**Rack-mount coolant distribution unit, 100 kW**

**Who and why**
- Data-centre operators with liquid-cooled servers. The unit pumps coolant (25% propylene glycol) through one rack and passes the heat to facility water. The liquids never mix.

**Cooling**
- 100 kW, with a coolant rise of at most 17 K.
- Facility water: up to 32 °C and 6 bar, with 1 bar of pressure difference available.
- Rack loop: 20 l in all, 20 to 55 °C, 1 bar drop at full flow, parts rated for 7 bar.
- Both circuits hold twice their working pressure.
- No condensation on the coolant lines.

**Uptime and service**
- No single failure of a moving part, mains feed or controller stops the cooling.
- A failed pump, power supply or controller is changed in the rack by one person, without tools, while cooling continues.
- Hand force up to 150 N; anything changed in service weighs up to 12 kg; no more than drops spilt.
- The first litre of an internal leak stays inside and raises an alarm.

**Fit**
- EIA-310 rack, 4U; the body passes between posts 450 mm apart.
- The rack's guides need a straight groove in each side, 25 mm high and 4 mm deep, its lower edge 83 mm above the underside.
- Overall depth up to 1,000 mm, with handles and fittings.
- Up to 75 kg dry, carried by four people.
- Four hose connections to ISO 2852, 1.5 inch clamp type, at the rear.
- Two mains feeds, 200 to 240 V, on 10 A C13 cords; RJ45 network.
- Status and settings at the front.

**Business**
- 1,000 units a year.
- Premium product: downtime costs the customer more than the unit does.

---

**What 100 kW asks of the liquids**

I set the coolant flow at 100 l/min. That is 1.7 kg/s at 3.9 kJ/kgK, so 100 kW warms it by 100 / (1.7 × 3.9) = 15 K. In 38.1 mm tube with a 35.1 mm bore it runs at 1.7 m/s, and that tube also suits the given hose clamps.

One pump must manage this alone, since the other may be out. The rack takes 1 bar. The exchanger (Cv 16) takes about 0.2 bar and the pump's check valve (Cv 22) about 0.1 bar. A pump giving 2.5 bar at 100 l/min leaves 1.2 bar for couplings and pipework. A relief valve limits the suction side to 3 bar, so one pump at rated flow gives at most 5.5 bar.

**Dividing 4U**

Whatever is changed at the front must sit at the front. Two pump drawers with 130 mm faces stand beside a display door of similar width. Stacking the pumps would free width, but 173 mm of inner height, less 12.5 mm for a drip lip and clearance, leaves 80 mm per drawer. The pump's round casing alone is 80 mm across, before any sheet round it.

Behind the drawers come a bulkhead, two cross headers, the exchanger, and then water valves and power supplies. The 289 × 119 mm plate exchanger lies on its side, as it cannot stand in 176 mm.

**Changing a pump beside a running one**

Hand valves and clamped hoses would be the simple answer. But 100 mm of this pipe between two valves holds about 97 ml, all of which would spill, and there is no room for hands behind a drawer. I use flush-face couplings instead: a sprung poppet in the drawer's plug and a sprung sleeve in the bulkhead's socket shut face to face after 13.5 mm of travel. The ring round the joint lets go no later than 16.5 mm.

Pressure pushes the drawer out. On two 24 mm sleeves, 5.5 and 3 bar give 385 N; the four valve springs bring it to about 550 N. Nobody should pull or push that directly, so each drawer has a stainless lever. Its claw works up to 17 mm from the pivot and the hand at about 95 mm: 550 × 17 / 95 = 98 N. The lever draws the drawer 16.8 mm, past the point where the ring is free. A spring catch then stops the drawer 45 mm out.

The claw pulls on a tooth 16 mm high and 3 mm thick, about 5 mm from its root. A hand pulling 150 N would load it with 150 × 95 / 16 = 890 N, and its root would see 890 × 5 / 24 = 185 MPa, about the yield of the aluminium used for the other front plates. The two plates with teeth are therefore steel: hardened 420 stainless between the drawers, and S355 at the right ear.

Two 10 mm guide pins enter the bulkhead 43 mm before home, the couplings about 25 mm, and the contacts 9 mm. The plugs float 1.5 mm sideways, so the pins need not place them exactly.

The pumps are canned and have no shaft seal to wear. A check valve in each outlet keeps a stopped pump from short-circuiting the other.

**Water side**

One large control valve would be cheaper, but stuck shut it ends the cooling. Two motorised valves of Cv 10 lie in parallel. At 100 l/min they and the exchanger take about 0.3 bar; with one shut, about 0.7 bar. The controller throttles them to keep the coolant 2 K above the room's dew point.

**Room for the coolant to grow**

Twenty litres grow by about 0.3 l from 20 to 55 °C. The reservoir is a 76.1 mm stainless tube, high on the suction side. Filled to its vent it keeps 0.59 l of air, which takes 0.59 × 3/4 = 0.44 l of growth by 3 bar. A box would use the space better, but a flat 2 mm wall 72 mm wide would see 0.3 × 72² / (2 × 2²) = 194 MPa; the tube sees about 5 MPa.

**Body, leaks and lifting**

A folded steel tub is floor, lower sides and drip tray in one. Its corners are sealed, its floor rivets and screws are of sealing types, and a leak cable runs round the floor. Up to the overflow's lower edge it holds 6 × 445 × 809 mm, about 2 l. An extruded aluminium hat section joins tub and upper wall on each side and forms the rack's groove.

The 448 mm body leaves 1 mm a side between the posts, so fixed side handles cannot pass. Four steel bails fold into recessed pans. A quarter of 75 kg is 184 N; I take 250 N per handle for an uneven lift.

**Power and control**

Both pumps draw 1,400 W and the rest about 100 W, so either of two 1,600 W supplies carries everything. They slide out at the rear. Two controllers share a tray behind the hinged display door, and one stands by for the other.

**Making 1,000 a year**

- Chassis and drawer sheet is 1.5 mm galvanised steel, punched and folded, with drawn threads; it needs no press tools. Beside the lid's edge screws, which sit close to a bend, the bend is relieved.
- Front plates, the 3 mm bulkhead and the drawers' 3 mm end plates are laser-cut.
- Headers are 50 mm square stainless tube, because branches weld easily to flat faces.
- Coupling bodies are turned stainless. The sleeves and guides are phosphor bronze, so the valves are not guided stainless on stainless.
- Handle pans are die-cast and grips overmoulded: four of each per unit justify the tools.
- Exchanger, pumps, valves, sensors, supplies, screen, hinge and fasteners are bought.

**Order of assembly**

1. Fit studs, sealant, handles, runners and floor beams to the tub, then the bulkhead with its dividers, and the rails.
2. Lower in the welded pipework with exchanger and reservoir. Screw the sockets in through the bulkhead, and only then tighten the exchanger's slotted brackets, so that the bulkhead alone places the pipes.
3. Add upper walls, rear panel with supply cages, and bay frame.
4. Slide in the control tray and fit the left ear with its door. Then fit the two plates with teeth.
5. Close the roof, then slide in the supplies and, with their levers open, the pump drawers.

**Check against the brief**

- **Heat:** rise 15 K against 17 K, met by calculation if one pump gives its 100 l/min. The exchanger's temperature step at full load is to be tested.
- **Water pressure drop:** not shown yet. Exchanger and two valves take 0.3 bar of the 1 bar, or 0.7 bar with one valve shut; pipe losses and the third valve called for below must fit into the rest, which is to be worked out.
- **Rack loop, 1 bar:** to be tested. One pump's coupling throats run at 5.2 m/s, and their loss decides it. If it and the pipework work out at more than the 1.2 bar left, the throats must be widened before release.
- **7 bar limit:** to be tested. One pump at rated flow gives 5.5 bar; both at full speed, or one against a closed loop, give more. With 3 bar on the suction side a pump may add only 4 bar at no flow; its maker must confirm that, or a bypass relief valve is needed.
- **Coolant growth:** met, with room for 0.44 l against 0.3 l.
- **Twice working pressure:** to be tested. The square tube's flat wall works out at 1.2 × 47² / (2 × 3²) = 147 MPa at 12 bar.
- **Condensation:** to be tested. Missed when a water valve sticks open: it cannot be shut off by the other, and cold water flows on. A third valve in series, left open until then so that it cannot stick shut first, must take over the throttling, and shut when the servers idle; its size and room are to be worked out within the 1 bar.
- **Single failures:** met for mains feeds and controllers; for a water valve stuck shut only once the 1 bar of water pressure is shown to suffice with one valve, and for pumps only once one alone is shown to give 100 l/min. A relief valve stuck open is to be tested. The power and sensor boards remain single; the buyer must be asked whether they may.
- **Change in service:** met for supplies, and for pumps subject to that flow. Missed for controllers: the tray takes both out together, and the boards are screwed to it. Each needs its own tray and plug, freed by hand; the room behind the door is to be worked out.
- **Hand force:** 98 N before seal friction; to be tested.
- **Weight changed in service:** the pump drawer is the heaviest, about 7 kg by adding up its parts; to be weighed.
- **Spill:** only a film should stay on the faces; to be tested.
- **Leak:** met by calculation for the first litre up to about 2 l/min, with room for about 2 l from a slower leak. Behind a closed bulkhead foot the middle pump bay would drain only through gaps about 3 mm wide in its corners, and a fast leak there could rise over the 11.5 mm front lip: below that the bay holds only 145 × 280 × 10 mm, less two runners of 16 × 230 × 10 mm, 0.3 l. The right pump bay would have just a 6 mm gap beside the bulkhead, and it has a handle notch in its wall, 7 mm above the floor. So the foot has an opening 90 mm wide in each bay. With 7 mm of water before it, each passes 1.7 × 0.09 × 0.007^1.5 = 0.00009 m³/s, about 5 l/min. But the floor beams behind leave only 22 mm free at each end, and together these gaps pass 1.7 × 0.044 × 0.007^1.5 = 0.00004 m³/s, about 2.6 l/min. The second beam also holds water back against the first, so I count on 2 l/min. Up to the first beam, 7 mm of water in the pump bays and behind them is already 0.9 l, and the rest of the first litre passes the beams' ends. This is to be tested, and so is the leak cable's alarm. A faster leak could still get out. A leak faster than the 5 mm overflow can drain would reach the handle notches, 8.5 mm up. So both beams need drain openings, and the handle pans a seal round their notches; the flow is then to be worked out again.
- **Rack fit:** met: 482.6 mm wide over the ears, 176 mm high, body 448 mm for 450 mm, groove 25 × 4 mm from 83 mm up.
- **Depth:** met, about 890 mm of the 1,000 mm, from bow handles to relief valve.
- **Mass:** estimated at 62 kg dry; to be weighed.
- **Lifting:** to be tested. At 250 N the stop, about 4.5 mm from the pivot, presses each rod end down with some 800 N. The 7 mm rod then bends at about 800 × 12.5 / 34 = 294 MPa, above the yield of soft 304, so it is bought cold-drawn.
- **Connections:** met, by four 50.5 mm ISO 2852 ferrules, two C14 inlets and an RJ45 jack. Current is about 8 A of 10 A at 200 V, with the supply's losses.
- **Status and settings:** met, by a touchscreen in the front door.
- **Cost:** not costed.

The four hose ports are alike, and swapped hoses would mix the liquids, which labels cannot prevent. Here the brief is missed: each port needs a coded guard that passes only its own hose end; the clamps' room is to be worked out. Neither circuit has a filter either: strainers must be added, or the buyer must agree to strain both liquids outside the unit. That question is still open.

The model below still lacks the third water valve, the separate controller trays, the coded guards, the openings in the floor beams and the seals of the handle pans, and must not be released without them.

design.py (build123d, millimetres) builds the pieces and their assembly, and ends with product, the parts list, where each made piece names the folder of its shop programs. Part 1 of 3:

FILE: design.py
"""In-rack liquid-to-liquid coolant distribution unit, 4U, 100 kW."""
from itertools import pairwise

from build123d import *


# ---- Chassis: y = 0 is the plane of the rack's posts
RACK_HALF, RACK_HOLE_X, RACK_HOLE_Z = 241.3, 232.55, (37.2, 94.35)  # EIA-310, 4U
HALF, HEIGHT, DEPTH = 224, 176, 820
T, PLATE_T, FRAME_T = 1.5, 3, 6  # chassis sheet, face and bulkhead plate, bay frame
BEND = 2 * T  # outer radius of a bend
ROOF, BACK = HEIGHT - T, DEPTH - T
SIDES = (-1, 1)
FLANGE_X, FLANGE_HOLE_X, LID_HOLE_X = 209, 214.5, 217
LOWER_FLANGE_Z, UPPER_FLANGE_Z = (18, 68), (123, 168)
GROOVE_Z, GROOVE_DEPTH, RAIL_LAP = (83, 108), 4, 11
RAIL_RIVET_Y, RAIL_RIVET_Z = range(55, 736, 85), (77.5, 113)
STRIP_END, STRIP_SCREW_Y, LID_SCREW_Y = 45, (19, 30), (57, 300, 541, 806)
PAN_Y, PAN_WINDOW, PAN_Z, NOTCH_W, NOTCH_Z = (231, 598), 75, (18, 62), 15, 8.5
LIP_H, OVERFLOW_AT, OVERFLOW_D = (11.5, 16), (0, 10), 8  # front and rear lip of the tub
BAIL_D, BAIL_R, BAIL_HALF, BAIL_DROP, BAIL_END, GRIP_D = 7, 10, 27.5, 33, 46, 9.5
GRIP_TOP = -18
BAIL_X, BAIL_Z = HALF - T - BAIL_D / 2 - 0.2, PAN_Z[1] - BAIL_D / 2
CATCH_Y, CATCH_Z = 456, 51

# ---- Front
BAYS, FACE_W, FACE_GAP = (-61.5, 83.5), 130, 1.5  # left edges of the pump faces, from which their own x counts
POST_X, POST_Z = [bay - 7 for bay in BAYS], (22, 90.5, 142.5)
EAR_X, EAR_Z = 220, (11, 126, 165.5)
BOW_Z, BOW_W, BOW_FOOT, BOW_OUT = (17, 120), 9, 17, 25
TOOTH_X, TOOTH_Z = 124, (68, 84)
VENT_D, VENT_PITCH, VENT_ROW = 5, 7.7, 6.7
CONTROL_X, CONTROL_Z = (-210.5, -80), (7.5, 170)
SCREEN_AT, SCREEN_W, SCREEN_H, SCREEN_BEVEL, SCREEN_HOLES = (-139.5, 121), 100, 64, 1.5, (68.5, 81.5)
BADGE_AT, BADGE_T = (-142, 67), 2
HINGE_H, HINGE_T, HINGE_LEAF, HINGE_PIN_D, KNUCKLE_R, KNUCKLE_H = 29.5, 12.5, 23, 5, 4.5, 7
HINGE_AT, DOOR_SWING = (-74, KNUCKLE_R - HINGE_T - PLATE_T, 60.75), 163  # middle of the pin; wide open, the door meets the nearer blue knob
SHEET_SINK, FACE_SINK = 5.5, 8.4  # countersinks for M3 small heads and rivets; for M4
CAPTIVE_HOLE, CAPTIVE_TURNS, CAPTIVE_PITCH, STANDOFF_HOLE, CLINCH = 6.5, 8, 0.7, 4.2, 0.08  # a clinched shank is so much over its hole

# ---- Drawers
TRAY_Z, TRAY_TOP, TRAY_END, HOOD_Z = 14, 164, 233, 73
PUMP_TRAY_X, CONTROL_TRAY_X, CONTROL_WALL_TOP = (16, 117), (-196, -84), 124.5
RUNNER_Y, RUNNER_L, RUNNER_PLAY = 125, 230, 0.4
PIVOT, LEVER_Z, LEVER_T, LEVER_SWING = (110.5, 7), 76, 5, 68
LEVER_BORE, SHIM_T, TAB_T, CLAW_BACK = 6.1, 0.8, 2, 4
DISC_H, DISC_SQUEEZE = 0.85, 0.2  # two disc springs press the lever with 240 N; it takes 4 N at its tip to turn it
SHOULDER_D, SHOULDER_L = 6, 12  # ISO 7379, M5
SHOULDER_SUNK = SHOULDER_L - LEVER_T - 2 * (SHIM_T + DISC_H - DISC_SQUEEZE)
LEAF_T, LEAF_ANGLE, LEAF_Z = 0.8, 4.5, (137, 162)
LEAF_TIP, LEAF_SHOULDER, LEAF_ROOT, LEAF_END = 22, 51, 110, 136
PUMP_GUIDE_Y, PUMP_GUIDE_Z = (40, 130, 220), 155
STOP_D, STOP_L, STOP_HOLE, STOP_ARM = 6, 16, 5.98, 14
STOP_AT = tuple(Vector(PIVOT) + Vector(STOP_ARM, CLAW_BACK + STOP_D / 2).rotate(Axis.Z, LEVER_SWING))[:2]
PIN_D, PIN_L, PIN_HOLE = 10, 96, 10.6
BOARD_SIZE, BOARD_HOLES, BOARD_Y, BOARD_T, STANDOFF_H = (100, 90), (84, 80), (75, 173), 1.6, 8
PULL_Y, PULL_W, PULL_Z, DOOR_PLAY = 24, 22, (60, 110), 0.5  # of the control tray, which the door shuts in

# ---- Behind the door
SENSOR_BOARD_AT, SENSOR_BOARD, SENSOR_BOARD_HOLES, BLIND_STANDOFF_H = (-145, 38.8), (84, 36), (74.5, 26.2), 12
ROOM_SENSOR_AT, ROOM_SENSOR = (-131, SENSOR_BOARD_AT[1]), (8, 8, 3)
SCREEN_T, SCREEN_CASE = 12, (SCREEN_W + 9, SCREEN_H + 5)
COVER_X, COVER_Z, COVER_DEPTH, COVER_FOOT_W, COVER_FOOT_Z = (-190, -82.5), (72.5, 157.5), 18, 14, (57.5, 168)
HINGE_HOLE_X, HINGE_HOLE_Z, HINGE_THREAD = (-14, 0), (-11, 11), 6  # from the pin: in the door's leaf, in the frame's
HARNESS_D, HARNESS_Z, CLIP_ARM, CLIP_WALL, DOOR_CLIP_X, BAY_CLIP_Y = 10, 120, 10, 1.2, -105, (130, 250)

# ---- Liquid circuit
PORT_X, LOW, HIGH = 60, 48, 120  # pump ports: pressure below, suction above
COUPLING_GAP, LIFT, OVERTRAVEL, FLOAT = 53, 13.5, 1.5, 1.5  # plate to bulkhead; of the valves; of a plug, sideways
BULKHEAD_Y = TRAY_END + COUPLING_GAP
THROAT_D, SLEEVE_D, CHAMBER_D, CORD = 21, 24, 33, 1.5
PLUG_D, PLUG_L, NOSE_DEPTH, PLUG_FLANGE_D, PLUG_TAIL = 40, 29, 4, 52, 17
THREAD_D, THREAD_PITCH, LAND_D, TAIL, PORT_FLOOR = 48, 1.5, 50, 24, 24.5
COLLAR_D, HEXAGON, HEXAGON_Z, SHROUD_D, SOCKET_L = 58, 46, (3, 23), 45.5, 49.5
GUIDE_D, GUIDE_T, GUIDE_L, HUB_D, GUIDE_BORE, FOOT_D, FOOT_SUNK = 35, 3, 13, 10, 6, 9, 1
SETTING, WELD_GAP = 1.2, 0.3  # on holes that locate; on holes for tubes
PIPE_D, PIPE_WALL = 38.1, 1.5
BOX, BOX_WALL, BOX_R = 50, 3, 4
HEADER_Y, HEADER_END, SUCTION_START, PRESSURE_START = 357, 204.5, -195, -208
HEADER_BACK = HEADER_Y + BOX / 2 - BOX_WALL
EXCHANGER_Y, EXCHANGER_PORT_X, STUD_X, STUD_Z = (415, 580), (-107, 136), (-40, 70), 50
BRACKET_FOOT_X, BRACKET_FOOT_Y = (-30, 30), 15  # from the middle of a bracket's back
BEAM_Y, BEAM_L, BEAM_HOLES = (435, 540), 400, [(x, 12) for x in range(-190, 191, 76)]
MANIFOLD_Y, VALVE_Y, VALVE_D = (640, 795), (680, 755), 31.8
INLET_X, SUPPLY_X = -10, 182
VALVE_X = (INLET_X + EXCHANGER_PORT_X[1]) / 2
BRANCH_Y, SUPPLY_BRANCH_Y, BRANCH_D = (690, 745), (470, 530), 18
FERRULE_D, FERRULE_BEAD, FERRULE_L, BEAD_R, BEAD_DEPTH = 50.5, 43.5, 47, 1.5, 1.6  # ISO 2852, 1.5S
G14, G14_PITCH = 13.157, 1.337  # ISO 228, G1/4
TANK_AT, TANK_D, TANK_WALL, TANK_PLATE_T, CRADLE_Z = (-170, 134), 76.1, 2, 6, 81.5
TANK_Y, FILL_LEVEL = (430, BACK - TANK_PLATE_T - 3), 141
FULL_LEVEL = 157  # the upper switch is wetted before the relief valve lifts; the lower one falls dry before air passes the necks to the pumps
NECKS, NECK_D = ((-160, 109), (-160, 132.5)), 16  # the header's air leaves by the upper one
DRAIN_X, DRAIN_Z, DRAIN_D, DRAIN_WALL, DRAIN_Y = -194, 38, 21.3, 1.6, MANIFOLD_Y[1] + BOX_WALL

# ---- Power
PSU_W, PSU_H, PSU_L = 73.5, 40, 185  # CRPS
CAGE_X, CAGE_FRONT, CAGE_W, CAGE_H, CAGE_HOLE_X = 155, 620, 77.3, 43.6, 46
CAGE_Z, CARD_W, CARD_Z = (105.8, 105.8 + CAGE_H), 64, -11.5
CAGES = [Pos(CAGE_X, 0, z) * Rot(0, turn, 0) for z, turn in zip(CAGE_Z, (180, 0))]  # card edge to card edge, so that the backplane leaves both fans free
INLET_BODY = ((10, 30), (DEPTH - 19, DEPTH), (-14, 14))
LATCH_ROOT, LATCH_BARB, LATCH_TRAVEL = DEPTH - 35, DEPTH - 13, 2.5
POWER_BOARD, POWER_BOARD_HOLES, POWER_SIGNALS = (104, 60), (2 * CAGE_HOLE_X, CAGE_H + 2 * CARD_Z), (-29, 22)
POWER_TERMINALS, TERMINAL_PITCH = (0, -21, 21), 5.7  # to the control tray and the two pump drawers
CONTROL_TERMINAL, CONTROL_HEADERS = (-25, 36), ((18, 37), (12, -37), (45, 8))  # 48 V; pumps and valves; screen and sensor board; the other controller
ROOM_HEADER_X, FIELD_HEADER_X = 27, -26
JACK_AT, EARTH_AT = (0, 150), (70, 28)

FRONT, REAR, UP, DOWN = (0, -1, 0), (0, 1, 0), (0, 0, 1), (0, 0, -1)


def seats(points, way):
    """Places of fasteners or fittings, with z pointing to the side of the head."""
    return [Location(Plane(p, x_dir=(0, 1, 0) if way[0] else (1, 0, 0), z_dir=way)) for p in points]


def on_front(points, y=-PLATE_T):
    return seats([(x, y, z) for x, z in points], FRONT)


def on_rear(points, y=DEPTH):
    return seats([(x, y, z) for x, z in points], REAR)


def on_side(side, points, x=None):
    return seats([(x or side * HALF, y, z) for y, z in points], (side, 0, 0))


def on_level(points, z, way):
    return seats([(x, y, z) for x, y in points], way)


def corners(centre, size):
    return [(centre[0] + a * size[0] / 2, centre[1] + b * size[1] / 2) for a in SIDES for b in SIDES]


def lifted(places, height):
    return [p * Pos(0, 0, height) for p in places]


def both(pairs):
    return pairs[-1] + pairs[1]


def in_bays(places):
    return [Pos(bay, 0, 0) * place for bay in BAYS for place in places]


# ---- Where the fasteners sit; pairs are (left, right)
PAN_HOLES = [(-22, 67.5), (0, 67.5), (22, 67.5), (-43, 46), (43, 46), (-43, 31.5), (43, 31.5), (-22, 10.5), (22, 10.5)]
CATCH_HOLES = [(44, 0), (-43, -6), (-43, 6)]
PAN_RIVETS = {s: on_side(s, [(y + a, z) for y in PAN_Y for a, z in PAN_HOLES]) for s in SIDES}
CATCH_RIVETS = {s: on_side(s, [(CATCH_Y + a, CATCH_Z + b) for a, b in CATCH_HOLES]) for s in SIDES}
LOWER_RIVETS, UPPER_RIVETS = ({s: on_side(s, [(y, z) for y in RAIL_RIVET_Y]) for s in SIDES} for z in RAIL_RIVET_Z)
CRADLE_RIVETS = on_side(-1, [(391, 103), (437, 103), (620, 103), (591, 88.5), (770, 88.5)], GROOVE_DEPTH - HALF)
GUIDE_RIVETS = on_side(-1, [(y, 132.5) for y in (82, 164, 246)])
DIVIDER_WEB, DIVIDER_FOOT_Y = -7.5, (30, 145, 260)
DIVIDER_RIVETS = on_level([(x + 2, y) for x in POST_X for y in DIVIDER_FOOT_Y], 0, DOWN)
PUMP_GUIDE_RIVETS = on_side(-1, [(y, PUMP_GUIDE_Z) for y in PUMP_GUIDE_Y], DIVIDER_WEB)
BRACKETS = [Pos(sum(STUD_X) / 2, y, 0) * Rot(0, 0, turn) for y, turn in zip(EXCHANGER_Y, (180, 0))]
FLOOR_STUDS = [bracket * Pos(x, BRACKET_FOOT_Y, 0) for bracket in BRACKETS for x in BRACKET_FOOT_X]
BEAM_RIVETS = on_level([(x, beam + y) for beam in BEAM_Y for x, y in BEAM_HOLES], 0, DOWN)
CAGE_RIVETS = on_rear([p for z in CAGE_Z for p in corners((CAGE_X, z), (2 * CAGE_HOLE_X, 22))])
HOOD_RIVETS = on_side(-1, [(y, 155) for y in (20, 105, 190)], PUMP_TRAY_X[0])

RUNNERS = [(x + s * RUNNER_PLAY, s) for tray in (CONTROL_TRAY_X, *([bay + x for x in PUMP_TRAY_X] for bay in BAYS)) for s, x in zip(SIDES, tray)]
RUNNER_HOLES = (-85, 85)
RUNNER_SCREWS = on_level([(x, RUNNER_Y + y) for x, _ in RUNNERS for y in RUNNER_HOLES], 0, DOWN)
BULKHEAD_FOOT = on_level([(x, BULKHEAD_Y + 16) for x in (-180, -65, 70, 190)], 0, DOWN)
BULKHEAD_LOW, BULKHEAD_HIGH = (on_side(1, [(BULKHEAD_Y + 16, z) for z in zs]) for zs in ((30, 56), (134, 156)))
STRIP_SCREWS = on_level([(x, y) for x in (-LID_HOLE_X, *POST_X, LID_HOLE_X) for y in STRIP_SCREW_Y], HEIGHT, UP)
LID_EDGE_SCREWS = {s: on_level([(s * LID_HOLE_X, y) for y in LID_SCREW_Y], HEIGHT, UP) for s in SIDES}
LID_REAR_SCREWS = on_level([(x, DEPTH - 9) for x in POST_X], HEIGHT, UP)
LID_SCREWS = both(LID_EDGE_SCREWS) + LID_REAR_SCREWS + on_level([(x, LID_SCREW_Y[0]) for x in POST_X], HEIGHT, UP)
PLATE_SCREWS = [p for s, x in zip(SIDES, PUMP_TRAY_X) for p in on_side(s, [(TRAY_END - 17, z) for z in (32, 84, 148)], x)]
TRAY_SCREWS, HOOD_SCREWS = PLATE_SCREWS[:4], PLATE_SCREWS[4:]
BLOCK_SCREWS = on_side(1, [(9, 34), (9, 52)], PUMP_TRAY_X[1])
FOOT_SCREWS = on_level([(PORT_X - 15, 70), (PORT_X + 15, 70)], TRAY_Z, DOWN)
PORT_SCREWS = on_rear([p for z in (LOW, HIGH) for p in corners((PORT_X, z), (50, 50))], TRAY_END)
LEAF_SCREWS = on_side(-1, [(y, LEAF_Z[0] + 4.5) for y in (LEAF_ROOT + 7, LEAF_END - 6)], PUMP_TRAY_X[0] - LEAF_T)

FRAME_LOW, FRAME_HIGH = ({s: on_front([(s * FLANGE_HOLE_X, z) for z in zs], 0) for s in SIDES} for zs in ((26, 44), (158,)))
EAR_SCREWS = {s: on_front([(s * EAR_X, z) for z in EAR_Z]) for s in SIDES}
POST_SCREWS = [on_front([(x, z) for z in POST_Z]) for x in POST_X]
POST_ENDS, POST_MIDDLES = POST_SCREWS[0][::2] + POST_SCREWS[1][::2], [post[1] for post in POST_SCREWS]  # into the dividers; into the frame
BOW_SCREWS = {s: on_rear([(s * EAR_X, BOW_Z[0] + BOW_FOOT / 2), (s * EAR_X, BOW_Z[1] - BOW_FOOT / 2)], 0) for s in SIDES}
PUMP_FACE_SCREWS, HOOD_FACE_SCREW = on_front([(8.5, 22.5), (8.5, 143), (64, 7.5)]), on_front([(124, 143)])
PIVOT_SCREWS = on_front([(100.5, 22.5), (100.5, 65)])
CONTROL_SCREWS = on_front([(-156, 164), (-89.5, 164), (-180.5, 63.5)])
SCREEN_SCREWS = on_front(corners(SCREEN_AT, SCREEN_HOLES))
DOOR_LEAF_SCREWS, FRAME_LEAF_SCREWS = (on_rear([(HINGE_AT[0] + x, HINGE_AT[2] + z) for z in HINGE_HOLE_Z], 0) for x in HINGE_HOLE_X)
DOOR_CLIP = on_rear([(DOOR_CLIP_X, HARNESS_Z + CLIP_ARM)], COVER_DEPTH)
DIVIDER_CLIPS = on_side(-1, [(y, HARNESS_Z + CLIP_ARM) for y in BAY_CLIP_Y], DIVIDER_WEB)

PUMP_CAPTIVES = on_front([(6.5, 10), (6.5, 166.5), (123.5, 10), (123.5, 55)])
CONTROL_CAPTIVES = on_front([(-203.5, 16.5), (-203.5, 161)])
EAR_CAPTIVES = {s: on_front([(s * RACK_HOLE_X, z) for z in RACK_HOLE_Z]) for s in SIDES}
LEVER_CAPTIVE = on_front([(8.5, 89.5)], -PLATE_T - TAB_T)

DIVIDER_TIE_Z = (30, 90, 150)
DIVIDER_SCREWS = on_rear([(x + 2, z) for x in POST_X for z in DIVIDER_TIE_Z], BULKHEAD_Y + PLATE_T)
PANEL_LOW = on_rear([(s * FLANGE_HOLE_X, z) for s in SIDES for z in (26, 60)] + [(x, 10) for x in (-160, -55, 55, 140)])
PANEL_HIGH = {s: on_rear([(s * FLANGE_HOLE_X, z) for z in (132, 160)]) for s in SIDES}
JACK_SCREWS = on_rear([(JACK_AT[0] + s * 14, JACK_AT[1]) for s in SIDES])
POWER_SCREWS = on_front(corners((CAGE_X, sum(CAGE_Z) / 2), POWER_BOARD_HOLES), CAGE_FRONT - BOARD_T)
CONTROL_MID = sum(CONTROL_TRAY_X) / 2
STANDOFFS = on_level([p for y in BOARD_Y for p in corners((CONTROL_MID, y), BOARD_HOLES)], TRAY_Z, UP)
FACE_STANDOFFS = on_rear(corners(SENSOR_BOARD_AT, SENSOR_BOARD_HOLES), -PLATE_T)
GUIDE_PINS = [(36, 84), (92, 84)]
PUMP_PLUG, CONTROL_PLUG = (98, 128), (CONTROL_MID, 60)
PLUGS = [CONTROL_PLUG] + [(bay + PUMP_PLUG[0], PUMP_PLUG[1]) for bay in BAYS]
PLUG_W, PLUG_H, PLUG_EARS = 11, 34, (-23, 23)
PORTS = [(bay + PORT_X, z) for bay in BAYS for z in (LOW, HIGH)]
FERRULES = [(EXCHANGER_PORT_X[0], HIGH), (EXCHANGER_PORT_X[0], LOW), (INLET_X, LOW), (SUPPLY_X, LOW)]  # return, water out, water in, supply
LEVEL_PORTS = on_front([(TANK_AT[0] - 16, FILL_LEVEL), (TANK_AT[0] + 4, FULL_LEVEL)], TANK_Y[0] - TANK_PLATE_T)  # low, full
TANK_PORTS = on_rear([(TANK_AT[0] + 24, FILL_LEVEL), (TANK_AT[0] - 8, 155), (TANK_AT[0], 111)], TANK_Y[1] + TANK_PLATE_T)  # vent, relief, fill
DRAINS = [(DRAIN_X, DRAIN_Z), (EXCHANGER_PORT_X[1], DRAIN_Z)]  # coolant, water
BRANCHES = ([p for s, z in ((1, HIGH), (-1, LOW)) for p in on_side(s, [(y, z) for y in BRANCH_Y], EXCHANGER_PORT_X[0] + s * PIPE_D / 2)]
            + on_level([(INLET_X, y) for y in BRANCH_Y], LOW + BOX / 2, UP) + on_level([(SUPPLY_X, y) for y in SUPPLY_BRANCH_Y], LOW + PIPE_D / 2, UP))


# ---- Features that many pieces share
def plane(axis, at):
    return {"x": Plane.YZ.offset(at), "y": Plane.XZ.offset(-at), "z": Plane.XY.offset(at)}[axis]


def sweep_along(axis, sketch, length, mode=Mode.ADD):
    extrude(sketch.sketch, length, dir=[int(axis == a) for a in "xyz"], mode=mode)


def block(xs, ys, zs, mode=Mode.ADD):
    with Locations(tuple(sum(span) / 2 for span in (xs, ys, zs))):
        Box(*(abs(b - a) for a, b in (xs, ys, zs)), mode=mode)


def about(middle, size):
    return middle - size / 2, middle + size / 2


def rod(axis, at, d, span, mode=Mode.ADD):
    with BuildSketch(plane(axis, span[0])) as section, Locations(at):
        Circle(d / 2)
    sweep_along(axis, section, span[1] - span[0], mode)

def bent(axis, line, span, t=T):
    """Sheet folded along a right-angled line, inside radius t, with the metal on its left (t < 0: right)."""
    points = [Vector(p) for p in line]
    left = [(b - a).normalized().rotate(Axis.Z, 90) * t for a, b in pairwise(points)]
    back = [p + a + b for p, a, b in zip(points, [Vector(), *left], [*left, Vector()])]
    with BuildSketch(plane(axis, span[0])) as section:
        Polygon(*points, *back[::-1], align=None)
        for p, q, (a, b) in zip(points[1:], back[1:], pairwise(left)):
            for corner, radius in zip((q, p) if a.cross(b).Z * t > 0 else (p, q), (abs(t), 2 * abs(t))):
                fillet(section.vertices().sort_by_distance(corner)[0], radius)
    sweep_along(axis, section, span[1] - span[0])


def turned(profile):
    """A solid of revolution about z, from (diameter, z) corners."""
    with BuildPart() as solid:
        with BuildSketch(Plane.XZ):
            Polygon(*[(d / 2, z) for d, z in profile], align=None)
        revolve(axis=Axis.Z)
    return solid.part


def apply(profile, places, mode=Mode.SUBTRACT):
    tool = turned(profile)
    with Locations(*places):
        add(tool, mode=mode)


def holes(places, d, depth=2 * T):
    apply([(0, 0), (d, 0), (d, -depth), (0, -depth)], places)

def tapped(places, d, depth, drill):
    """Blind thread, with the tap drill's hole and point beyond it."""
    end = -depth - 0.75 * d
    apply([(0, 0), (d, 0), (d, -depth), (drill, -depth), (drill, end), (0, end - 0.3 * drill)], places)


def countersinks(places, head=SHEET_SINK, d=3.3, depth=T):
    apply([(0, 0), (head, 0), (d, (d - head) / 2), (d, -depth), (0, -depth)], places)


def face_countersinks(places, depth=PLATE_T):
    countersinks(places, FACE_SINK, 4.5, depth)


def collars(places, d, under):
    """Drawn, tapped collars in the sheet that begins so far under the seats."""
    end = -under - T - 1.3
    apply([(0, -under - T), (d + T, -under - T), (d + T, end), (0, end)], places, Mode.ADD)
    holes(places, d, -end)


def vents(x, top, count):
    """Four staggered rows of holes, the long ones of so many."""
    with Locations(*[(x + VENT_PITCH * (k - (n - 1) / 2), top - row * VENT_ROW) for row, n in enumerate([count - 1, count] * 2) for k in range(n)]):
        Circle(VENT_D / 2, mode=Mode.SUBTRACT)


def panel(xs, zs, radius, mode=Mode.ADD):
    with Locations((sum(xs) / 2, sum(zs) / 2)):
        RectangleRounded(abs(xs[1] - xs[0]), abs(zs[1] - zs[0]), radius, mode=mode)


def end_flanges(side, zs):
    for end, inward in ((FRAME_T, 1), (BACK, -1)):
        bent("z", [(side * HALF, end + inward * 8), (side * HALF, end), (side * FLANGE_X, end)], zs, -side * inward * T)


def plug_seat(at, y, t):
    """Window of a drawer connector; gives the seats of its two screws."""
    block(about(at[0], PLUG_W + 1), (y, y + t), about(at[1], PLUG_H + 1), Mode.SUBTRACT)
    return on_rear([(at[0], at[1] + ear) for ear in PLUG_EARS], y + t)


# ---- Chassis
def make_tub():
    """Also the drip tray: it has a lip at each end, and everything that passes its floor is sealed."""
    with BuildPart() as tub:
        bent("y", [(-HALF, GROOVE_Z[0]), (-HALF, 0), (HALF, 0), (HALF, GROOVE_Z[0])], (FRAME_T + BEND, BACK - BEND))
        for end, inward, height in zip((FRAME_T, BACK), (1, -1), LIP_H):
            bent("x", [(end + inward * 8, 0), (end, 0), (end, height)], (BEND - HALF, HALF - BEND), -inward * T)
        for side in SIDES:
            end_flanges(side, LOWER_FLANGE_Z)
            wall = (side * HALF, side * (HALF - T))
            for y in PAN_Y:
                block(wall, about(y, PAN_WINDOW), PAN_Z, Mode.SUBTRACT)
                block(wall, about(y, NOTCH_W), (NOTCH_Z, PAN_Z[0]), Mode.SUBTRACT)
            block(wall, about(CATCH_Y + 22, 30), about(CATCH_Z, 14), Mode.SUBTRACT)
            block(wall, about(CATCH_Y - 25, 20), about(CATCH_Z, 18), Mode.SUBTRACT)
            holes(on_side(side, [(535, CATCH_Z - 10), (535, CATCH_Z + 11)]), 4)
            countersinks(PAN_RIVETS[side] + CATCH_RIVETS[side] + LOWER_RIVETS[side])
            collars(FRAME_LOW[side], 4, FRAME_T)
        countersinks(DIVIDER_RIVETS + BEAM_RIVETS + RUNNER_SCREWS + BULKHEAD_FOOT + BULKHEAD_LOW)
        holes(lifted(FLOOR_STUDS, T), 6)
        collars(PANEL_LOW, 3, T)
        collars(on_rear([OVERFLOW_AT]), OVERFLOW_D, T)
    return tub.part


def make_corner_seal():
    """Sealant in a corner of the tub, about that corner."""
    with BuildPart() as bead:
        with BuildSketch(plane("z", T)):
            Polygon((T, T), (10, T), (T, 10), align=None)
        extrude(amount=LIP_H[0] - T)
        fillet(bead.edges().group_by(Axis.Z)[0].sort_by(SortBy.LENGTH)[:2], T)
    return bead.part


def upper_wall(side):
    with BuildPart() as wall:
        bent("y", [(side * HALF, GROOVE_Z[1]), (side * HALF, ROOF), (side * FLANGE_X, ROOF)], (FRAME_T + BEND, BACK - BEND), side * T)
        end_flanges(side, UPPER_FLANGE_Z)
        for y in LID_SCREW_Y:  # reliefs beside the lid's screws
            block((side * HALF, side * (HALF - BEND)), about(y, 8), (ROOF - 6, ROOF), Mode.SUBTRACT)
        countersinks(UPPER_RIVETS[side] + (GUIDE_RIVETS if side < 0 else BULKHEAD_HIGH))
        collars(FRAME_HIGH[side], 4, FRAME_T)
        collars(PANEL_HIGH[side] + LID_EDGE_SCREWS[side] + on_level([(side * LID_HOLE_X, y) for y in STRIP_SCREW_Y], HEIGHT, UP), 3, T)
    return wall.part


def make_left_wall():
    return upper_wall(-1)


def make_right_wall():
    return upper_wall(1)


def rail_section(side):
    """The extruded hat that joins tub and wall, and forms the groove for the rack's rail."""
    low, high = GROOVE_Z
    half = [(T, -RAIL_LAP), (T, 0), (GROOVE_DEPTH, 0), (GROOVE_DEPTH + T, -T), (2 * T, -T), (2 * T, -RAIL_LAP)]
    line = [(a, low + b) for a, b in half[:3]] + [(a, high - b) for a, b in half[2::-1] + half[:2:-1]] + [(a, low + b) for a, b in half[3:]]
    return [(side * (HALF - a), z) for a, z in line]


def rail(side):
    with BuildPart() as hat:
        with BuildSketch(plane("y", FRAME_T)) as section:
            Polygon(*rail_section(side), align=None)
        sweep_along("y", section, BACK - FRAME_T)
        holes(LOWER_RIVETS[side] + UPPER_RIVETS[side], 3.3)
        if side < 0:
            countersinks(CRADLE_RIVETS)
    return hat.part


def make_left_rail():
    return rail(-1)


def make_right_rail():
    return rail(1)


def make_lid():
    with BuildPart() as lid:
        block((-HALF, HALF), (STRIP_END + 0.5, DEPTH), (ROOF, HEIGHT))
        countersinks(LID_SCREWS)
    return lid.part


def make_top_strip():
    with BuildPart() as strip:
        block((-HALF, HALF), (0, STRIP_END), (ROOF, HEIGHT))
        countersinks(STRIP_SCREWS)
    return strip.part


def make_divider():
    """About x = 0 of its post's screws."""
    web, edge = DIVIDER_WEB, 11
    with BuildPart() as divider:
        bent("y", [(edge, ROOF), (web, ROOF), (web, T), (edge, T)], (FRAME_T + BEND, BULKHEAD_Y - BEND))
        bent("z", [(edge, BULKHEAD_Y), (web, BULKHEAD_Y), (web, FRAME_T), (edge, FRAME_T)], (12, 164))
        collars(on_front([(0, z) for z in POST_Z[::2]], 0), 4, FRAME_T)
        collars(on_level([(0, y) for y in (*STRIP_SCREW_Y, LID_SCREW_Y[0])], HEIGHT, UP), 3, T)
        holes(on_level([(2, y) for y in DIVIDER_FOOT_Y], 0, DOWN), 3.3)
        collars(on_rear([(2, z) for z in DIVIDER_TIE_Z], BULKHEAD_Y), 3, 0)
        countersinks(PUMP_GUIDE_RIVETS)
        collars(DIVIDER_CLIPS, 3, 0)
    return divider.part


def make_pump_guide():
    """Lies on a divider, and keeps a pump drawer level on its way out."""
    x, under = DIVIDER_WEB + T, TRAY_TOP + 0.5
    with BuildPart() as guide:
        bent("y", [(x, PUMP_GUIDE_Z - 6), (x, under + T), (x + 42, under + T)], (12, 240), -T)
        holes(PUMP_GUIDE_RIVETS, 3.3)
    return guide.part


def make_bay_frame():
    """Behind the faces; every front screw holds in it."""
    left, right, top = PUMP_TRAY_X[0] - 1.5, PUMP_TRAY_X[1] + 0.6, TRAY_TOP + 1
    low, high = LEVER_Z - 1.5, LEVER_Z + LEVER_T + 1.5  # the claw's notch; above and below it the frame backs the tooth
    catch = PUMP_TRAY_X[0] - 3  # the edge that stops the safety catch, and that it passes when pressed
    window = [(left, -5), (right, -5), (right, low), (130, low), (130, high), (right, high), (right, 134), (131, 134), (131, 152), (right, 152),
              (right, top), (catch, top), (catch, 152), (1.5, 152), (1.5, 16), (left, 16)]
    with BuildPart() as frame:
        with BuildSketch(plane("y", 0)) as outline:
            panel((-HALF, HALF), (0, ROOF), 1)
            panel((CONTROL_TRAY_X[0] - 1, CONTROL_X[1] - 1), (10, 169), 1, Mode.SUBTRACT)
            with Locations(*[(bay, 0) for bay in BAYS]):
                Polygon(*window, align=None, mode=Mode.SUBTRACT)
        sweep_along("y", outline, FRAME_T)
        holes(both(EAR_SCREWS) + POST_MIDDLES + CONTROL_CAPTIVES + in_bays(PUMP_CAPTIVES), 4, PLATE_T + FRAME_T)
        holes(POST_ENDS, 4.5, PLATE_T + FRAME_T)
        face_countersinks(both(FRAME_LOW) + both(FRAME_HIGH), FRAME_T)
    return frame.part


def make_bulkhead():
    """Carries the sockets of the pump drawers and the control tray."""
    y, t, wall = BULKHEAD_Y, PLATE_T, HALF - T
    with BuildPart() as bulkhead:
        bent("x", [(y, 170), (y, T), (y + 24, T)], (-FLANGE_X, wall - 2 * t), t)
        for zs in ((20, 66), (124, 166)):
            bent("z", [(wall - 12, y), (wall, y), (wall, y + 24)], zs, t)
        with BuildSketch(plane("y", y)) as airways:
            panel((-195, -90), (105, 158), 5)
            for bay in BAYS:
                panel(about(bay + PUMP_PLUG[0] + 5, 18), (22, 70), 5)
        sweep_along("y", airways, t, Mode.SUBTRACT)
        for bay in BAYS:  # a leak in a pump bay runs out to the rest of the tub
            block((bay + 5, bay + 95), (y, y + 24), (T, 12), Mode.SUBTRACT)
        holes(on_front(PORTS, y), LAND_D + SETTING, t)
        holes(in_bays(on_front(GUIDE_PINS, y)), PIN_HOLE, t)
        holes([p for at in PLUGS for p in plug_seat(at, y, t)] + BULKHEAD_FOOT + BULKHEAD_LOW + BULKHEAD_HIGH, 3, T + t)
        holes(DIVIDER_SCREWS, 3.4, t)
    return bulkhead.part


def make_rear_panel():
    """Carries the ports, the supply bays and the earth stud."""
    with BuildPart() as rear:
        block((-HALF, HALF), (BACK, DEPTH), (0, ROOF - BEND))
        bent("x", [(DEPTH, ROOF - 8), (DEPTH, ROOF), (DEPTH - 16, ROOF)], (-120, 100))
        for side in SIDES:
            block((side * HALF, side * (HALF - GROOVE_DEPTH)), (BACK, DEPTH), GROOVE_Z, Mode.SUBTRACT)
        for z in CAGE_Z:
            block(about(CAGE_X, CAGE_W - 2 * T), (BACK, DEPTH), about(z, CAGE_H - 2 * T), Mode.SUBTRACT)
        block(about(JACK_AT[0], 17), (BACK, DEPTH), about(JACK_AT[1], 15), Mode.SUBTRACT)
        holes(on_rear(FERRULES), FERRULE_D + 4.5)
        holes(on_rear([(p.position.X, p.position.Z) for p in TANK_PORTS] + DRAINS), 28)
        holes(on_rear([OVERFLOW_AT]), 16)
        holes(PANEL_LOW + both(PANEL_HIGH) + JACK_SCREWS, 3.3)
        holes(on_rear([EARTH_AT]), 6)
        countersinks(CAGE_RIVETS)
        collars(LID_REAR_SCREWS, 3, T)
    return rear.part


RUNNER_SECTION = [(-10, T), (6, T), (6, TRAY_Z + 10), (0, TRAY_Z + 10), (0, TRAY_Z), (-10, TRAY_Z)]


def make_runner():
    """A tray's right edge slides at x = 0."""
    with BuildPart() as runner:
        with BuildSketch(plane("y", -RUNNER_L / 2)) as section:
            Polygon(*RUNNER_SECTION, align=None)
        sweep_along("y", section, RUNNER_L)
        tapped(on_level([(0, y) for y in RUNNER_HOLES], T, DOWN), 3, 7.5, 2.5)
    return runner.part


def make_control_guide():
    """Keeps the control tray from tipping."""
    under = CONTROL_WALL_TOP + 0.5
    with BuildPart() as guide:
        bent("y", [(T - HALF, under + 15), (T - HALF, under), (CONTROL_TRAY_X[0] + 6, under)], (20, 260))
        holes(GUIDE_RIVETS, 3.3)
    return guide.part


def make_tank_cradle():
    """The shelf under the reservoir."""
    x = GROOVE_DEPTH + T - HALF
    with BuildPart() as cradle:
        bent("y", [(x, GROOVE_Z[1] + 1), (x, CRADLE_Z - T), (TANK_AT[0], CRADLE_Z - T)], (384, BACK - 2))
        holes(CRADLE_RIVETS, 3.3)
    return cradle.part


def make_floor_beam():
    """Stiffens the floor between the exchanger's brackets."""
    with BuildPart() as beam:
        bent("x", [(0, 22), (0, T), (20, T)], about(0, BEAM_L))
        holes(on_level(BEAM_HOLES, 0, DOWN), 3.3)
    return beam.part


def make_catch_plate():
    """Backs the windows in which the rack rail's catch drops."""
    with BuildPart() as plate:
        with BuildSketch(Plane.YZ):
            RectangleRounded(100, 26, 2)
        extrude(amount=T)
        holes(on_side(1, CATCH_HOLES, T), 3.3)
    return plate.part


# ---- Lifting handles: z = 0 lies on the wall's inner face, y is up
def make_handle_pan():
    middle, height, deep, draft = sum(PAN_Z) / 2 + 0.5, PAN_Z[1] - PAN_Z[0] + 1, 9, 2
    with BuildPart() as pan:
        with BuildSketch():
            panel((-51, 51), (4, 71.5), 4)
        extrude(amount=T)
        for wall, mode in ((T, Mode.ADD), (0, Mode.SUBTRACT)):
            with BuildPart(mode=mode) as recess:
                with BuildSketch(), Locations((0, middle)):
                    RectangleRounded(PAN_WINDOW + 2 * wall, height + 2 * wall, 2 + wall)
                extrude(amount=deep + wall, taper=draft)
                fillet(recess.edges().group_by(Axis.Z)[-1], 0.5)
                with BuildSketch(), Locations((0, BAIL_Z)):  # bearings of the bail, closed by the wall
                    RectangleRounded(2 * (BAIL_END + 0.7 + wall), BAIL_D + 0.7 + 2 * wall, 0.5 + wall)
                extrude(amount=BAIL_D + 0.4 + wall, taper=draft)
                with BuildSketch():  # a fingertip goes in by the wall's notch, and behind the grip
                    panel(about(0, NOTCH_W + 1 + 2 * wall), (NOTCH_Z - 0.5 - wall, 34 + wall), 2 + wall)
                extrude(amount=13 + wall, taper=draft)
                fillet(recess.edges().group_by(Axis.Z)[-1], 0.5)
        flange = pan.faces().filter_by(Axis.Z).group_by(Axis.Z)[1][0]
        fillet(flange.inner_wires()[0].edges(), 0.5)
        holes(on_level(PAN_HOLES, T, UP), 3.3)
    return pan.part


def bail_path(top=None):
    legs = [(-BAIL_HALF, top or 0), (-BAIL_HALF, -BAIL_DROP), (BAIL_HALF, -BAIL_DROP), (BAIL_HALF, top or 0)]
    return FilletPolyline(*(legs if top else [(-BAIL_END, 0), *legs, (BAIL_END, 0)]), radius=BAIL_R)


def make_bail():
    with BuildPart() as bail:
        with BuildLine() as path:
            bail_path()
        with BuildSketch(Plane.YZ.offset(-BAIL_END)):
            Circle(BAIL_D / 2)
        sweep(path=path.line)
    return bail.part


def make_grip(hollow=True):
    with BuildPart() as grip:
        with BuildLine() as path:
            bail_path(GRIP_TOP)
        with BuildSketch(plane("y", GRIP_TOP)), Locations((-BAIL_HALF, 0)):
            Circle(GRIP_D / 2)
            if hollow:
                Circle(BAIL_D / 2, mode=Mode.SUBTRACT)
        sweep(path=path.line)
    return grip.part


# ---- Front plates
def tooth(bay):
    panel((bay + TOOTH_X, bay + FACE_W + 7), TOOTH_Z, 1)


def ear_holes(side):
    face_countersinks(EAR_SCREWS[side] + BOW_SCREWS[side])
    holes(EAR_CAPTIVES[side], CAPTIVE_HOLE + 1)


def make_left_ear():
    with BuildPart() as ear:
        with BuildSketch(Plane.XZ):
            panel((-RACK_HALF, BAYS[0] - 2), (0, HEIGHT), 2.5)
            panel((CONTROL_X[0] - 0.5, CONTROL_X[1] + 0.5), (CONTROL_Z[0] - 0.5, CONTROL_Z[1] + 0.5), 3, Mode.SUBTRACT)
        extrude(amount=PLATE_T)
        ear_holes(-1)
        face_countersinks(POST_SCREWS[0])
        countersinks(FRAME_LEAF_SCREWS, depth=PLATE_T)  # from behind
    return ear.part


def make_right_ear():
    with BuildPart() as ear:
        with BuildSketch(Plane.XZ):
            panel((BAYS[1] + FACE_W + FACE_GAP, RACK_HALF), (0, HEIGHT), 2.5)
            tooth(BAYS[1])
        extrude(amount=PLATE_T)
        ear_holes(1)
    return ear.part


def make_strike():
    with BuildPart() as strike:
        with BuildSketch(Plane.XZ):
            panel((BAYS[0] + FACE_W + FACE_GAP, POST_X[1] + 5), (0, HEIGHT), 1.5)
            tooth(BAYS[0])
        extrude(amount=PLATE_T)
        face_countersinks(POST_SCREWS[1])
    return strike.part

def make_bow_handle():
    """Stands on y = 0, about its middle."""
    half, inner = (BOW_Z[1] - BOW_Z[0]) / 2, (BOW_Z[1] - BOW_Z[0]) / 2 - BOW_FOOT
    with BuildPart() as bow:
        with BuildSketch(Plane.YZ) as outline:
            with BuildLine():
                ThreePointArc((-16, -half), (-BOW_OUT, 0), (-16, half))
                Polyline((-16, half), (0, half), (0, inner), (-12, inner))
                ThreePointArc((-12, inner), (7 - BOW_OUT, 0), (-12, -inner))
                Polyline((-12, -inner), (0, -inner), (0, -half), (-16, -half))
            make_face()
            fillet([v for v in outline.vertices() if abs(v.X + 12) < 0.1], 5)
        extrude(amount=BOW_W / 2, both=True)
        tapped(on_rear([(0, s * (half - BOW_FOOT / 2)) for s in SIDES], 0), 4, 10.5, 3.3)
    return bow.part

# ---- Pump drawer
def make_pump_face():
    with BuildPart() as face:
        with BuildSketch(Plane.XZ):
            panel((0, FACE_W), (0, HEIGHT), 2.5)
            panel((TOOTH_X - FACE_GAP, FACE_W + 5), (TOOTH_Z[0] - 1, TOOTH_Z[1] + 1), 1.5, Mode.SUBTRACT)
            panel((84, FACE_W), (LEVER_Z - 0.5, LEVER_Z + LEVER_T + 0.5), 0.5, Mode.SUBTRACT)
            for top in (138.3, 44.3):
                vents(60.5, top, 7)
        extrude(amount=PLATE_T)
        face_countersinks(PUMP_FACE_SCREWS + HOOD_FACE_SCREW + PIVOT_SCREWS)
        holes(PUMP_CAPTIVES, CAPTIVE_HOLE)
        holes(LEVER_CAPTIVE, 5, TAB_T + PLATE_T)
    return face.part


def make_pump_tray():
    """Floor and left side of the drawer."""
    left, right = PUMP_TRAY_X
    with BuildPart() as tray:
        bent("y", [(left, TRAY_TOP), (left, TRAY_Z), (right, TRAY_Z), (right, HOOD_Z - 0.5)], (BEND, TRAY_END))
        bent("z", [(2.5, 0), (left + T, 0), (left + T, 8)], (17, 150))
        bent("x", [(8, TRAY_Z + T), (0, TRAY_Z + T), (0, 2)], (52, 76))
        collars(PUMP_FACE_SCREWS, 4, PLATE_T)
        block(about(PORT_X, 60), (15, 20), (TRAY_Z, TRAY_Z + T), Mode.SUBTRACT)  # drips fall into the tub, behind its lip
        collars(LEVER_CAPTIVE, 4, TAB_T + PLATE_T)
        collars(LEAF_SCREWS, 3, LEAF_T)
        countersinks(HOOD_RIVETS + TRAY_SCREWS + BLOCK_SCREWS + FOOT_SCREWS)
    return tray.part


def make_pump_hood():
    """Roof and right side of the drawer."""
    left, right = PUMP_TRAY_X[0] + T, PUMP_TRAY_X[1]
    with BuildPart() as hood:
        bent("y", [(right, HOOD_Z), (right, TRAY_TOP), (left, TRAY_TOP), (left, 148)], (BEND, TRAY_END - 28))
        block((right - T, right), (BEND, TRAY_END), (HOOD_Z, TRAY_TOP - 2 * BEND))
        bent("z", [(right - T, 8), (right - T, 0), (130, 0)], (135, 151))
        block((right - T, right), (0, PIVOT[1] + 20), (HOOD_Z, LEVER_Z + 12), Mode.SUBTRACT)  # room for the claw
        collars(HOOD_FACE_SCREW, 4, PLATE_T)
        countersinks(HOOD_SCREWS)
        holes(HOOD_RIVETS, 3.3)
    return hood.part


def make_pump_plate():
    """Screwed to the pump's ports; it shuts in the flanges of the coupling plugs, which float."""
    left, right, t = PUMP_TRAY_X[0] + T, PUMP_TRAY_X[1] - T, PLATE_T
    with BuildPart() as plate:
        bent("z", [(right, TRAY_END - 25), (right, TRAY_END), (left, TRAY_END), (left, TRAY_END - 25)], (TRAY_Z + BEND, TRAY_TOP - 2), t)
        holes(on_rear([(PORT_X, LOW), (PORT_X, HIGH)], TRAY_END), PLUG_D + 2 * FLOAT, t)
        holes(PORT_SCREWS, 4.5, t)
        holes(on_rear(GUIDE_PINS, TRAY_END), 5.5, t)
        holes(PLATE_SCREWS + plug_seat(PUMP_PLUG, TRAY_END - t, t), 3, T + t)
    return plate.part


BLOCK_X, BLOCK_DEPTH, BLOCK_Z = (PUMP_TRAY_X[1] - T - 20, PUMP_TRAY_X[1] - T), 30, (TRAY_Z + BEND, LEVER_Z - SHIM_T)
PIVOT_SEAT, STOP_SEAT = on_level([PIVOT, STOP_AT], BLOCK_Z[1], UP)
PIVOT_THREAD, STOP_DEPTH = SHOULDER_SUNK + 11, STOP_L - SHIM_T - LEVER_T


def make_pivot_block():
    """Carries the lever's shoulder screw and its stop."""
    with BuildPart() as post:
        block(BLOCK_X, (0, BLOCK_DEPTH), BLOCK_Z)
        tapped(lifted(PIVOT_SCREWS, -PLATE_T), 4, 10.5, 3.3)
        tapped(BLOCK_SCREWS, 3, 9, 2.5)
        tapped([PIVOT_SEAT], 5, PIVOT_THREAD, 4.2)
        holes([PIVOT_SEAT], SHOULDER_D, SHOULDER_SUNK)
        apply([(0, 0), (STOP_HOLE, 0), (STOP_HOLE, -STOP_DEPTH - 1), (5.8, -STOP_DEPTH - 1), (5.8, -STOP_DEPTH - 2), (0, -STOP_DEPTH - 3.7)], [STOP_SEAT])
    return post.part


def make_lever():
    """About its pivot. The heel pushes on the front of the chassis tooth, the claw pulls on its back, and ends its swing on a dowel."""
    back = -PIVOT[1] - PLATE_T - TAB_T
    with BuildPart() as lever:
        with BuildSketch() as outline:
            Polygon((-109.5, back), (-109.5, -25), (-26, -25), (4, -20), (12.5, -17), (12.5, -13), (8.5, -13), (9.5, -3), (16, -6.9),
                    (17, -3.5), (17, CLAW_BACK), (8, CLAW_BACK), (5, 7), (-5, 7), (-24, back), align=None)
            fillet(outline.vertices().group_by(Axis.X)[0].sort_by(Axis.Y)[0], 4)
            fillet([v for v in outline.vertices() if 8 < v.X < 10], 1.5)
            Circle(LEVER_BORE / 2, mode=Mode.SUBTRACT)
        extrude(amount=LEVER_T)
    return lever.part


def make_lever_tab():
    with BuildPart() as tab:
        with BuildSketch(plane("y", -PLATE_T)):
            panel((1, 19), (LEVER_Z, 98), 3)
        extrude(amount=TAB_T)
        holes(LEVER_CAPTIVE, CAPTIVE_HOLE)
    return tab.part


def make_drawer_catch(angle=LEAF_ANGLE):
    """Its shoulder meets the frame when line pressure has pushed the drawer out; a finger on its tip lets the drawer go."""
    root = Vector(PUMP_TRAY_X[0], LEAF_ROOT)
    line = [Vector(root.X, LEAF_END), root, root + Vector(0, LEAF_TIP - LEAF_ROOT).rotate(Axis.Z, -angle)]
    with BuildPart() as leaf:
        with BuildSketch(plane("z", LEAF_Z[0])):
            Polygon(*line, *[p - Vector(LEAF_T, 0) for p in line[::-1]], align=None)
        extrude(amount=LEAF_Z[1] - LEAF_Z[0], dir=UP)
        block((0, root.X), (0, LEAF_SHOULDER), (LEAF_Z[1] - 11, LEAF_Z[1]), Mode.SUBTRACT)
        holes(LEAF_SCREWS, 3.3)
    return leaf.part


GUIDE_PIN = [(0, 14), (4.2, 13.2), (4.2, 10), (5, 10), (5, 0), (PIN_D, 0), (PIN_D, PIN_L - 8), (4, PIN_L), (0, PIN_L)]


def make_guide_pin():
    """Enters the bulkhead before couplings and contacts meet."""
    return turned(GUIDE_PIN)


# ---- Display door, and the control tray behind it
def make_control_face():
    """The door: hinged at its right edge, and held shut by two thumb screws at its left."""
    with BuildPart() as face:
        with BuildSketch(Plane.XZ):
            panel(CONTROL_X, CONTROL_Z, 2.5)
            vents(-147.6, 45.5, 8)
            with Locations(SCREEN_AT):
                RectangleRounded(SCREEN_W, SCREEN_H, 0.5, mode=Mode.SUBTRACT)
        extrude(amount=PLATE_T)
        chamfer(max(face.faces().sort_by(Axis.Y)[0].inner_wires(), key=lambda w: w.length).edges(), SCREEN_BEVEL)
        face_countersinks(CONTROL_SCREWS + SCREEN_SCREWS)
        holes(CONTROL_CAPTIVES, CAPTIVE_HOLE)
        holes(lifted(FACE_STANDOFFS, PLATE_T), STANDOFF_HOLE)
        countersinks(DOOR_LEAF_SCREWS, depth=PLATE_T)  # from behind
    return face.part


def make_screen_cover():
    """Shields the back of the screen, and carries the clip of the door's leads."""
    low, high = COVER_Z
    with BuildPart() as cover:
        block(COVER_X, (COVER_DEPTH - T, COVER_DEPTH), (low + BEND, high - BEND))
        for x, _, z in (screw.position for screw in CONTROL_SCREWS):
            edge, end, way = (high, COVER_FOOT_Z[1], 1) if z > high else (low, COVER_FOOT_Z[0], -1)
            bent("x", [(COVER_DEPTH, edge - way * 8), (COVER_DEPTH, edge), (T, edge), (T, end)], about(x, COVER_FOOT_W), way * T)
        collars(CONTROL_SCREWS, 4, PLATE_T)
        collars(DOOR_CLIP, 3, 0)
    return cover.part


def make_control_tray():
    """Carries both controllers and their plug. Its left wall has a pull in front, and a finger behind that stops on the bulkhead."""
    left, right = CONTROL_TRAY_X
    with BuildPart() as tray:
        bent("y", [(left, CONTROL_WALL_TOP), (left, TRAY_Z), (right, TRAY_Z), (right, TRAY_Z + 18)], (PULL_Y + BEND, TRAY_END - 8))
        bent("x", [(DOOR_PLAY, TRAY_Z), (TRAY_END, TRAY_Z), (TRAY_END, CONTROL_PLUG[1] + 32)], (left + 6, right - 6))
        bent("z", [(left + PULL_W, PULL_Y), (left, PULL_Y), (left, PULL_Y + 8)], PULL_Z, -T)
        block((left, left + T), (TRAY_END - 8, BULKHEAD_Y), about(CONTROL_PLUG[1], 30))
        collars(plug_seat(CONTROL_PLUG, TRAY_END - T, T), 3, 0)
        holes(lifted(STANDOFFS, T), STANDOFF_HOLE)
    return tray.part


def make_badge():
    with BuildPart() as badge:
        with BuildSketch(Plane.XZ):
            Ellipse(27, 14, rotation=9)
        extrude(amount=BADGE_T)
    return badge.part


def bare_board(size, hole_spacing):
    with BuildPart() as board:
        with BuildSketch():
            Rectangle(*size)
            with Locations(*corners((0, 0), hole_spacing)):
                Circle(3.2 / 2, mode=Mode.SUBTRACT)
        extrude(amount=BOARD_T)
    return board.part


def make_control_board():
    """One of two redundant controllers."""
    return bare_board(BOARD_SIZE, BOARD_HOLES)


def make_sensor_board():
    """Behind the vents, on the four flush standoffs."""
    return bare_board(SENSOR_BOARD, SENSOR_BOARD_HOLES)


def make_power_board():
    """Backplane of the supplies, whose air comes in above and below it."""
    with BuildPart() as board:
        add(bare_board(POWER_BOARD, POWER_BOARD_HOLES))
        holes(on_level([(x + s * 6.17, -3) for x in POWER_TERMINALS for s in SIDES], BOARD_T, UP), 3)  # the headers' pegs
    return board.part


def make_supply_cage():
    """One CRPS bay, about its middle line."""
    w, h = CAGE_W / 2, CAGE_H / 2
    with BuildPart() as cage:
        bent("y", [(w - 12, -h), (w, -h), (w, h), (-w, h), (-w, -h), (12 - w, -h)], (CAGE_FRONT + BEND, BACK - BEND))
        for s in SIDES:
            bent("z", [(s * 52, BACK), (s * (w - T), BACK), (s * (w - T), CAGE_FRONT), (s * 52, CAGE_FRONT)], about(0, CAGE_H - 10), s * T)
        block((w - T, w), (LATCH_BARB - 8, LATCH_BARB + 0.3), about(0, 12), Mode.SUBTRACT)
        key = DEPTH - PSU_L - T - 0.5  # a tab that stops the card edge of a supply which is upside down
        block(about(0, 24), (CAGE_FRONT, key + 6), (h - T, h), Mode.SUBTRACT)
        bent("x", [(key + 8, h), (key, h), (key, -CARD_Z - 1.5)], about(0, 20))
        holes(on_rear(corners((0, 0), (2 * CAGE_HOLE_X, 22))), 3.3)
        collars(on_front([(s * CAGE_HOLE_X, CARD_Z) for s in SIDES], CAGE_FRONT), 3, 0)
    return cage.part


# ---- Flush-face dry-break couplings, mated: z = 0 is the face of plate or bulkhead, +z points to the mate
# The plug pushes back the socket's sleeve, and the socket's stem the plug's poppet. Both valves shut face to face, with no room
# for liquid between them, 2.6 before the nose ring leaves the sleeve; that is within the lever's throw.
PLUG_FACE = PLUG_L - NOSE_DEPTH
POPPET_FACE, SLEEVE_FACE = PLUG_FACE - LIFT, COUPLING_GAP - PLUG_FACE
STEM_FACE = SLEEVE_FACE + LIFT
PLUG_GUIDE, SOCKET_GUIDE = 8 - PLUG_TAIL, 8 - TAIL  # the guides' inner faces
POPPET_STOP, POPPET_SPRING_L, SLEEVE_STOP, SLEEVE_SPRING_L = PLUG_FACE - 4.5, 14.5, 15, 15
LAND, NOSE, SLIDER, HEAD_D, STEM_D = LAND_D - 0.1, PLUG_D - 0.15, SLEEVE_D - 0.1, THROAT_D - 0.15, GUIDE_BORE - 0.1
RELIEF, GLAND = (45.8, (-12.5, -9.5)), (46.8, (-8, -5.3))  # grooves: diameter, from and to
NOSE_GLAND, SLEEVE_GLAND = ((SLIDER + 2.5, (z + 2, z)) for z in (PLUG_FACE + 1, SLEEVE_STOP + 3))
POPPET_GLAND, STEM_GLAND = ((THROAT_D - 2.5, (z - 2.8, z - 0.8)) for z in (POPPET_FACE, STEM_FACE))
CLIP_D, CLIP_T = 37, 1.5  # DIN 472 35 x 1.5


def grooved(before, groove, after):
    d, (start, end) = groove
    return [(before, start), (d, start), (d, end), (after, end)]


def clip_groove(guide):
    return CLIP_D, (guide - GUIDE_T + 0.1, guide - GUIDE_T - CLIP_T)


def chamber(stop, guide, end):
    return [(CHAMBER_D, stop), (CHAMBER_D, guide + 0.1), (GUIDE_D, guide + 0.1), *grooved(GUIDE_D, clip_groove(guide), GUIDE_D), (GUIDE_D, end)]
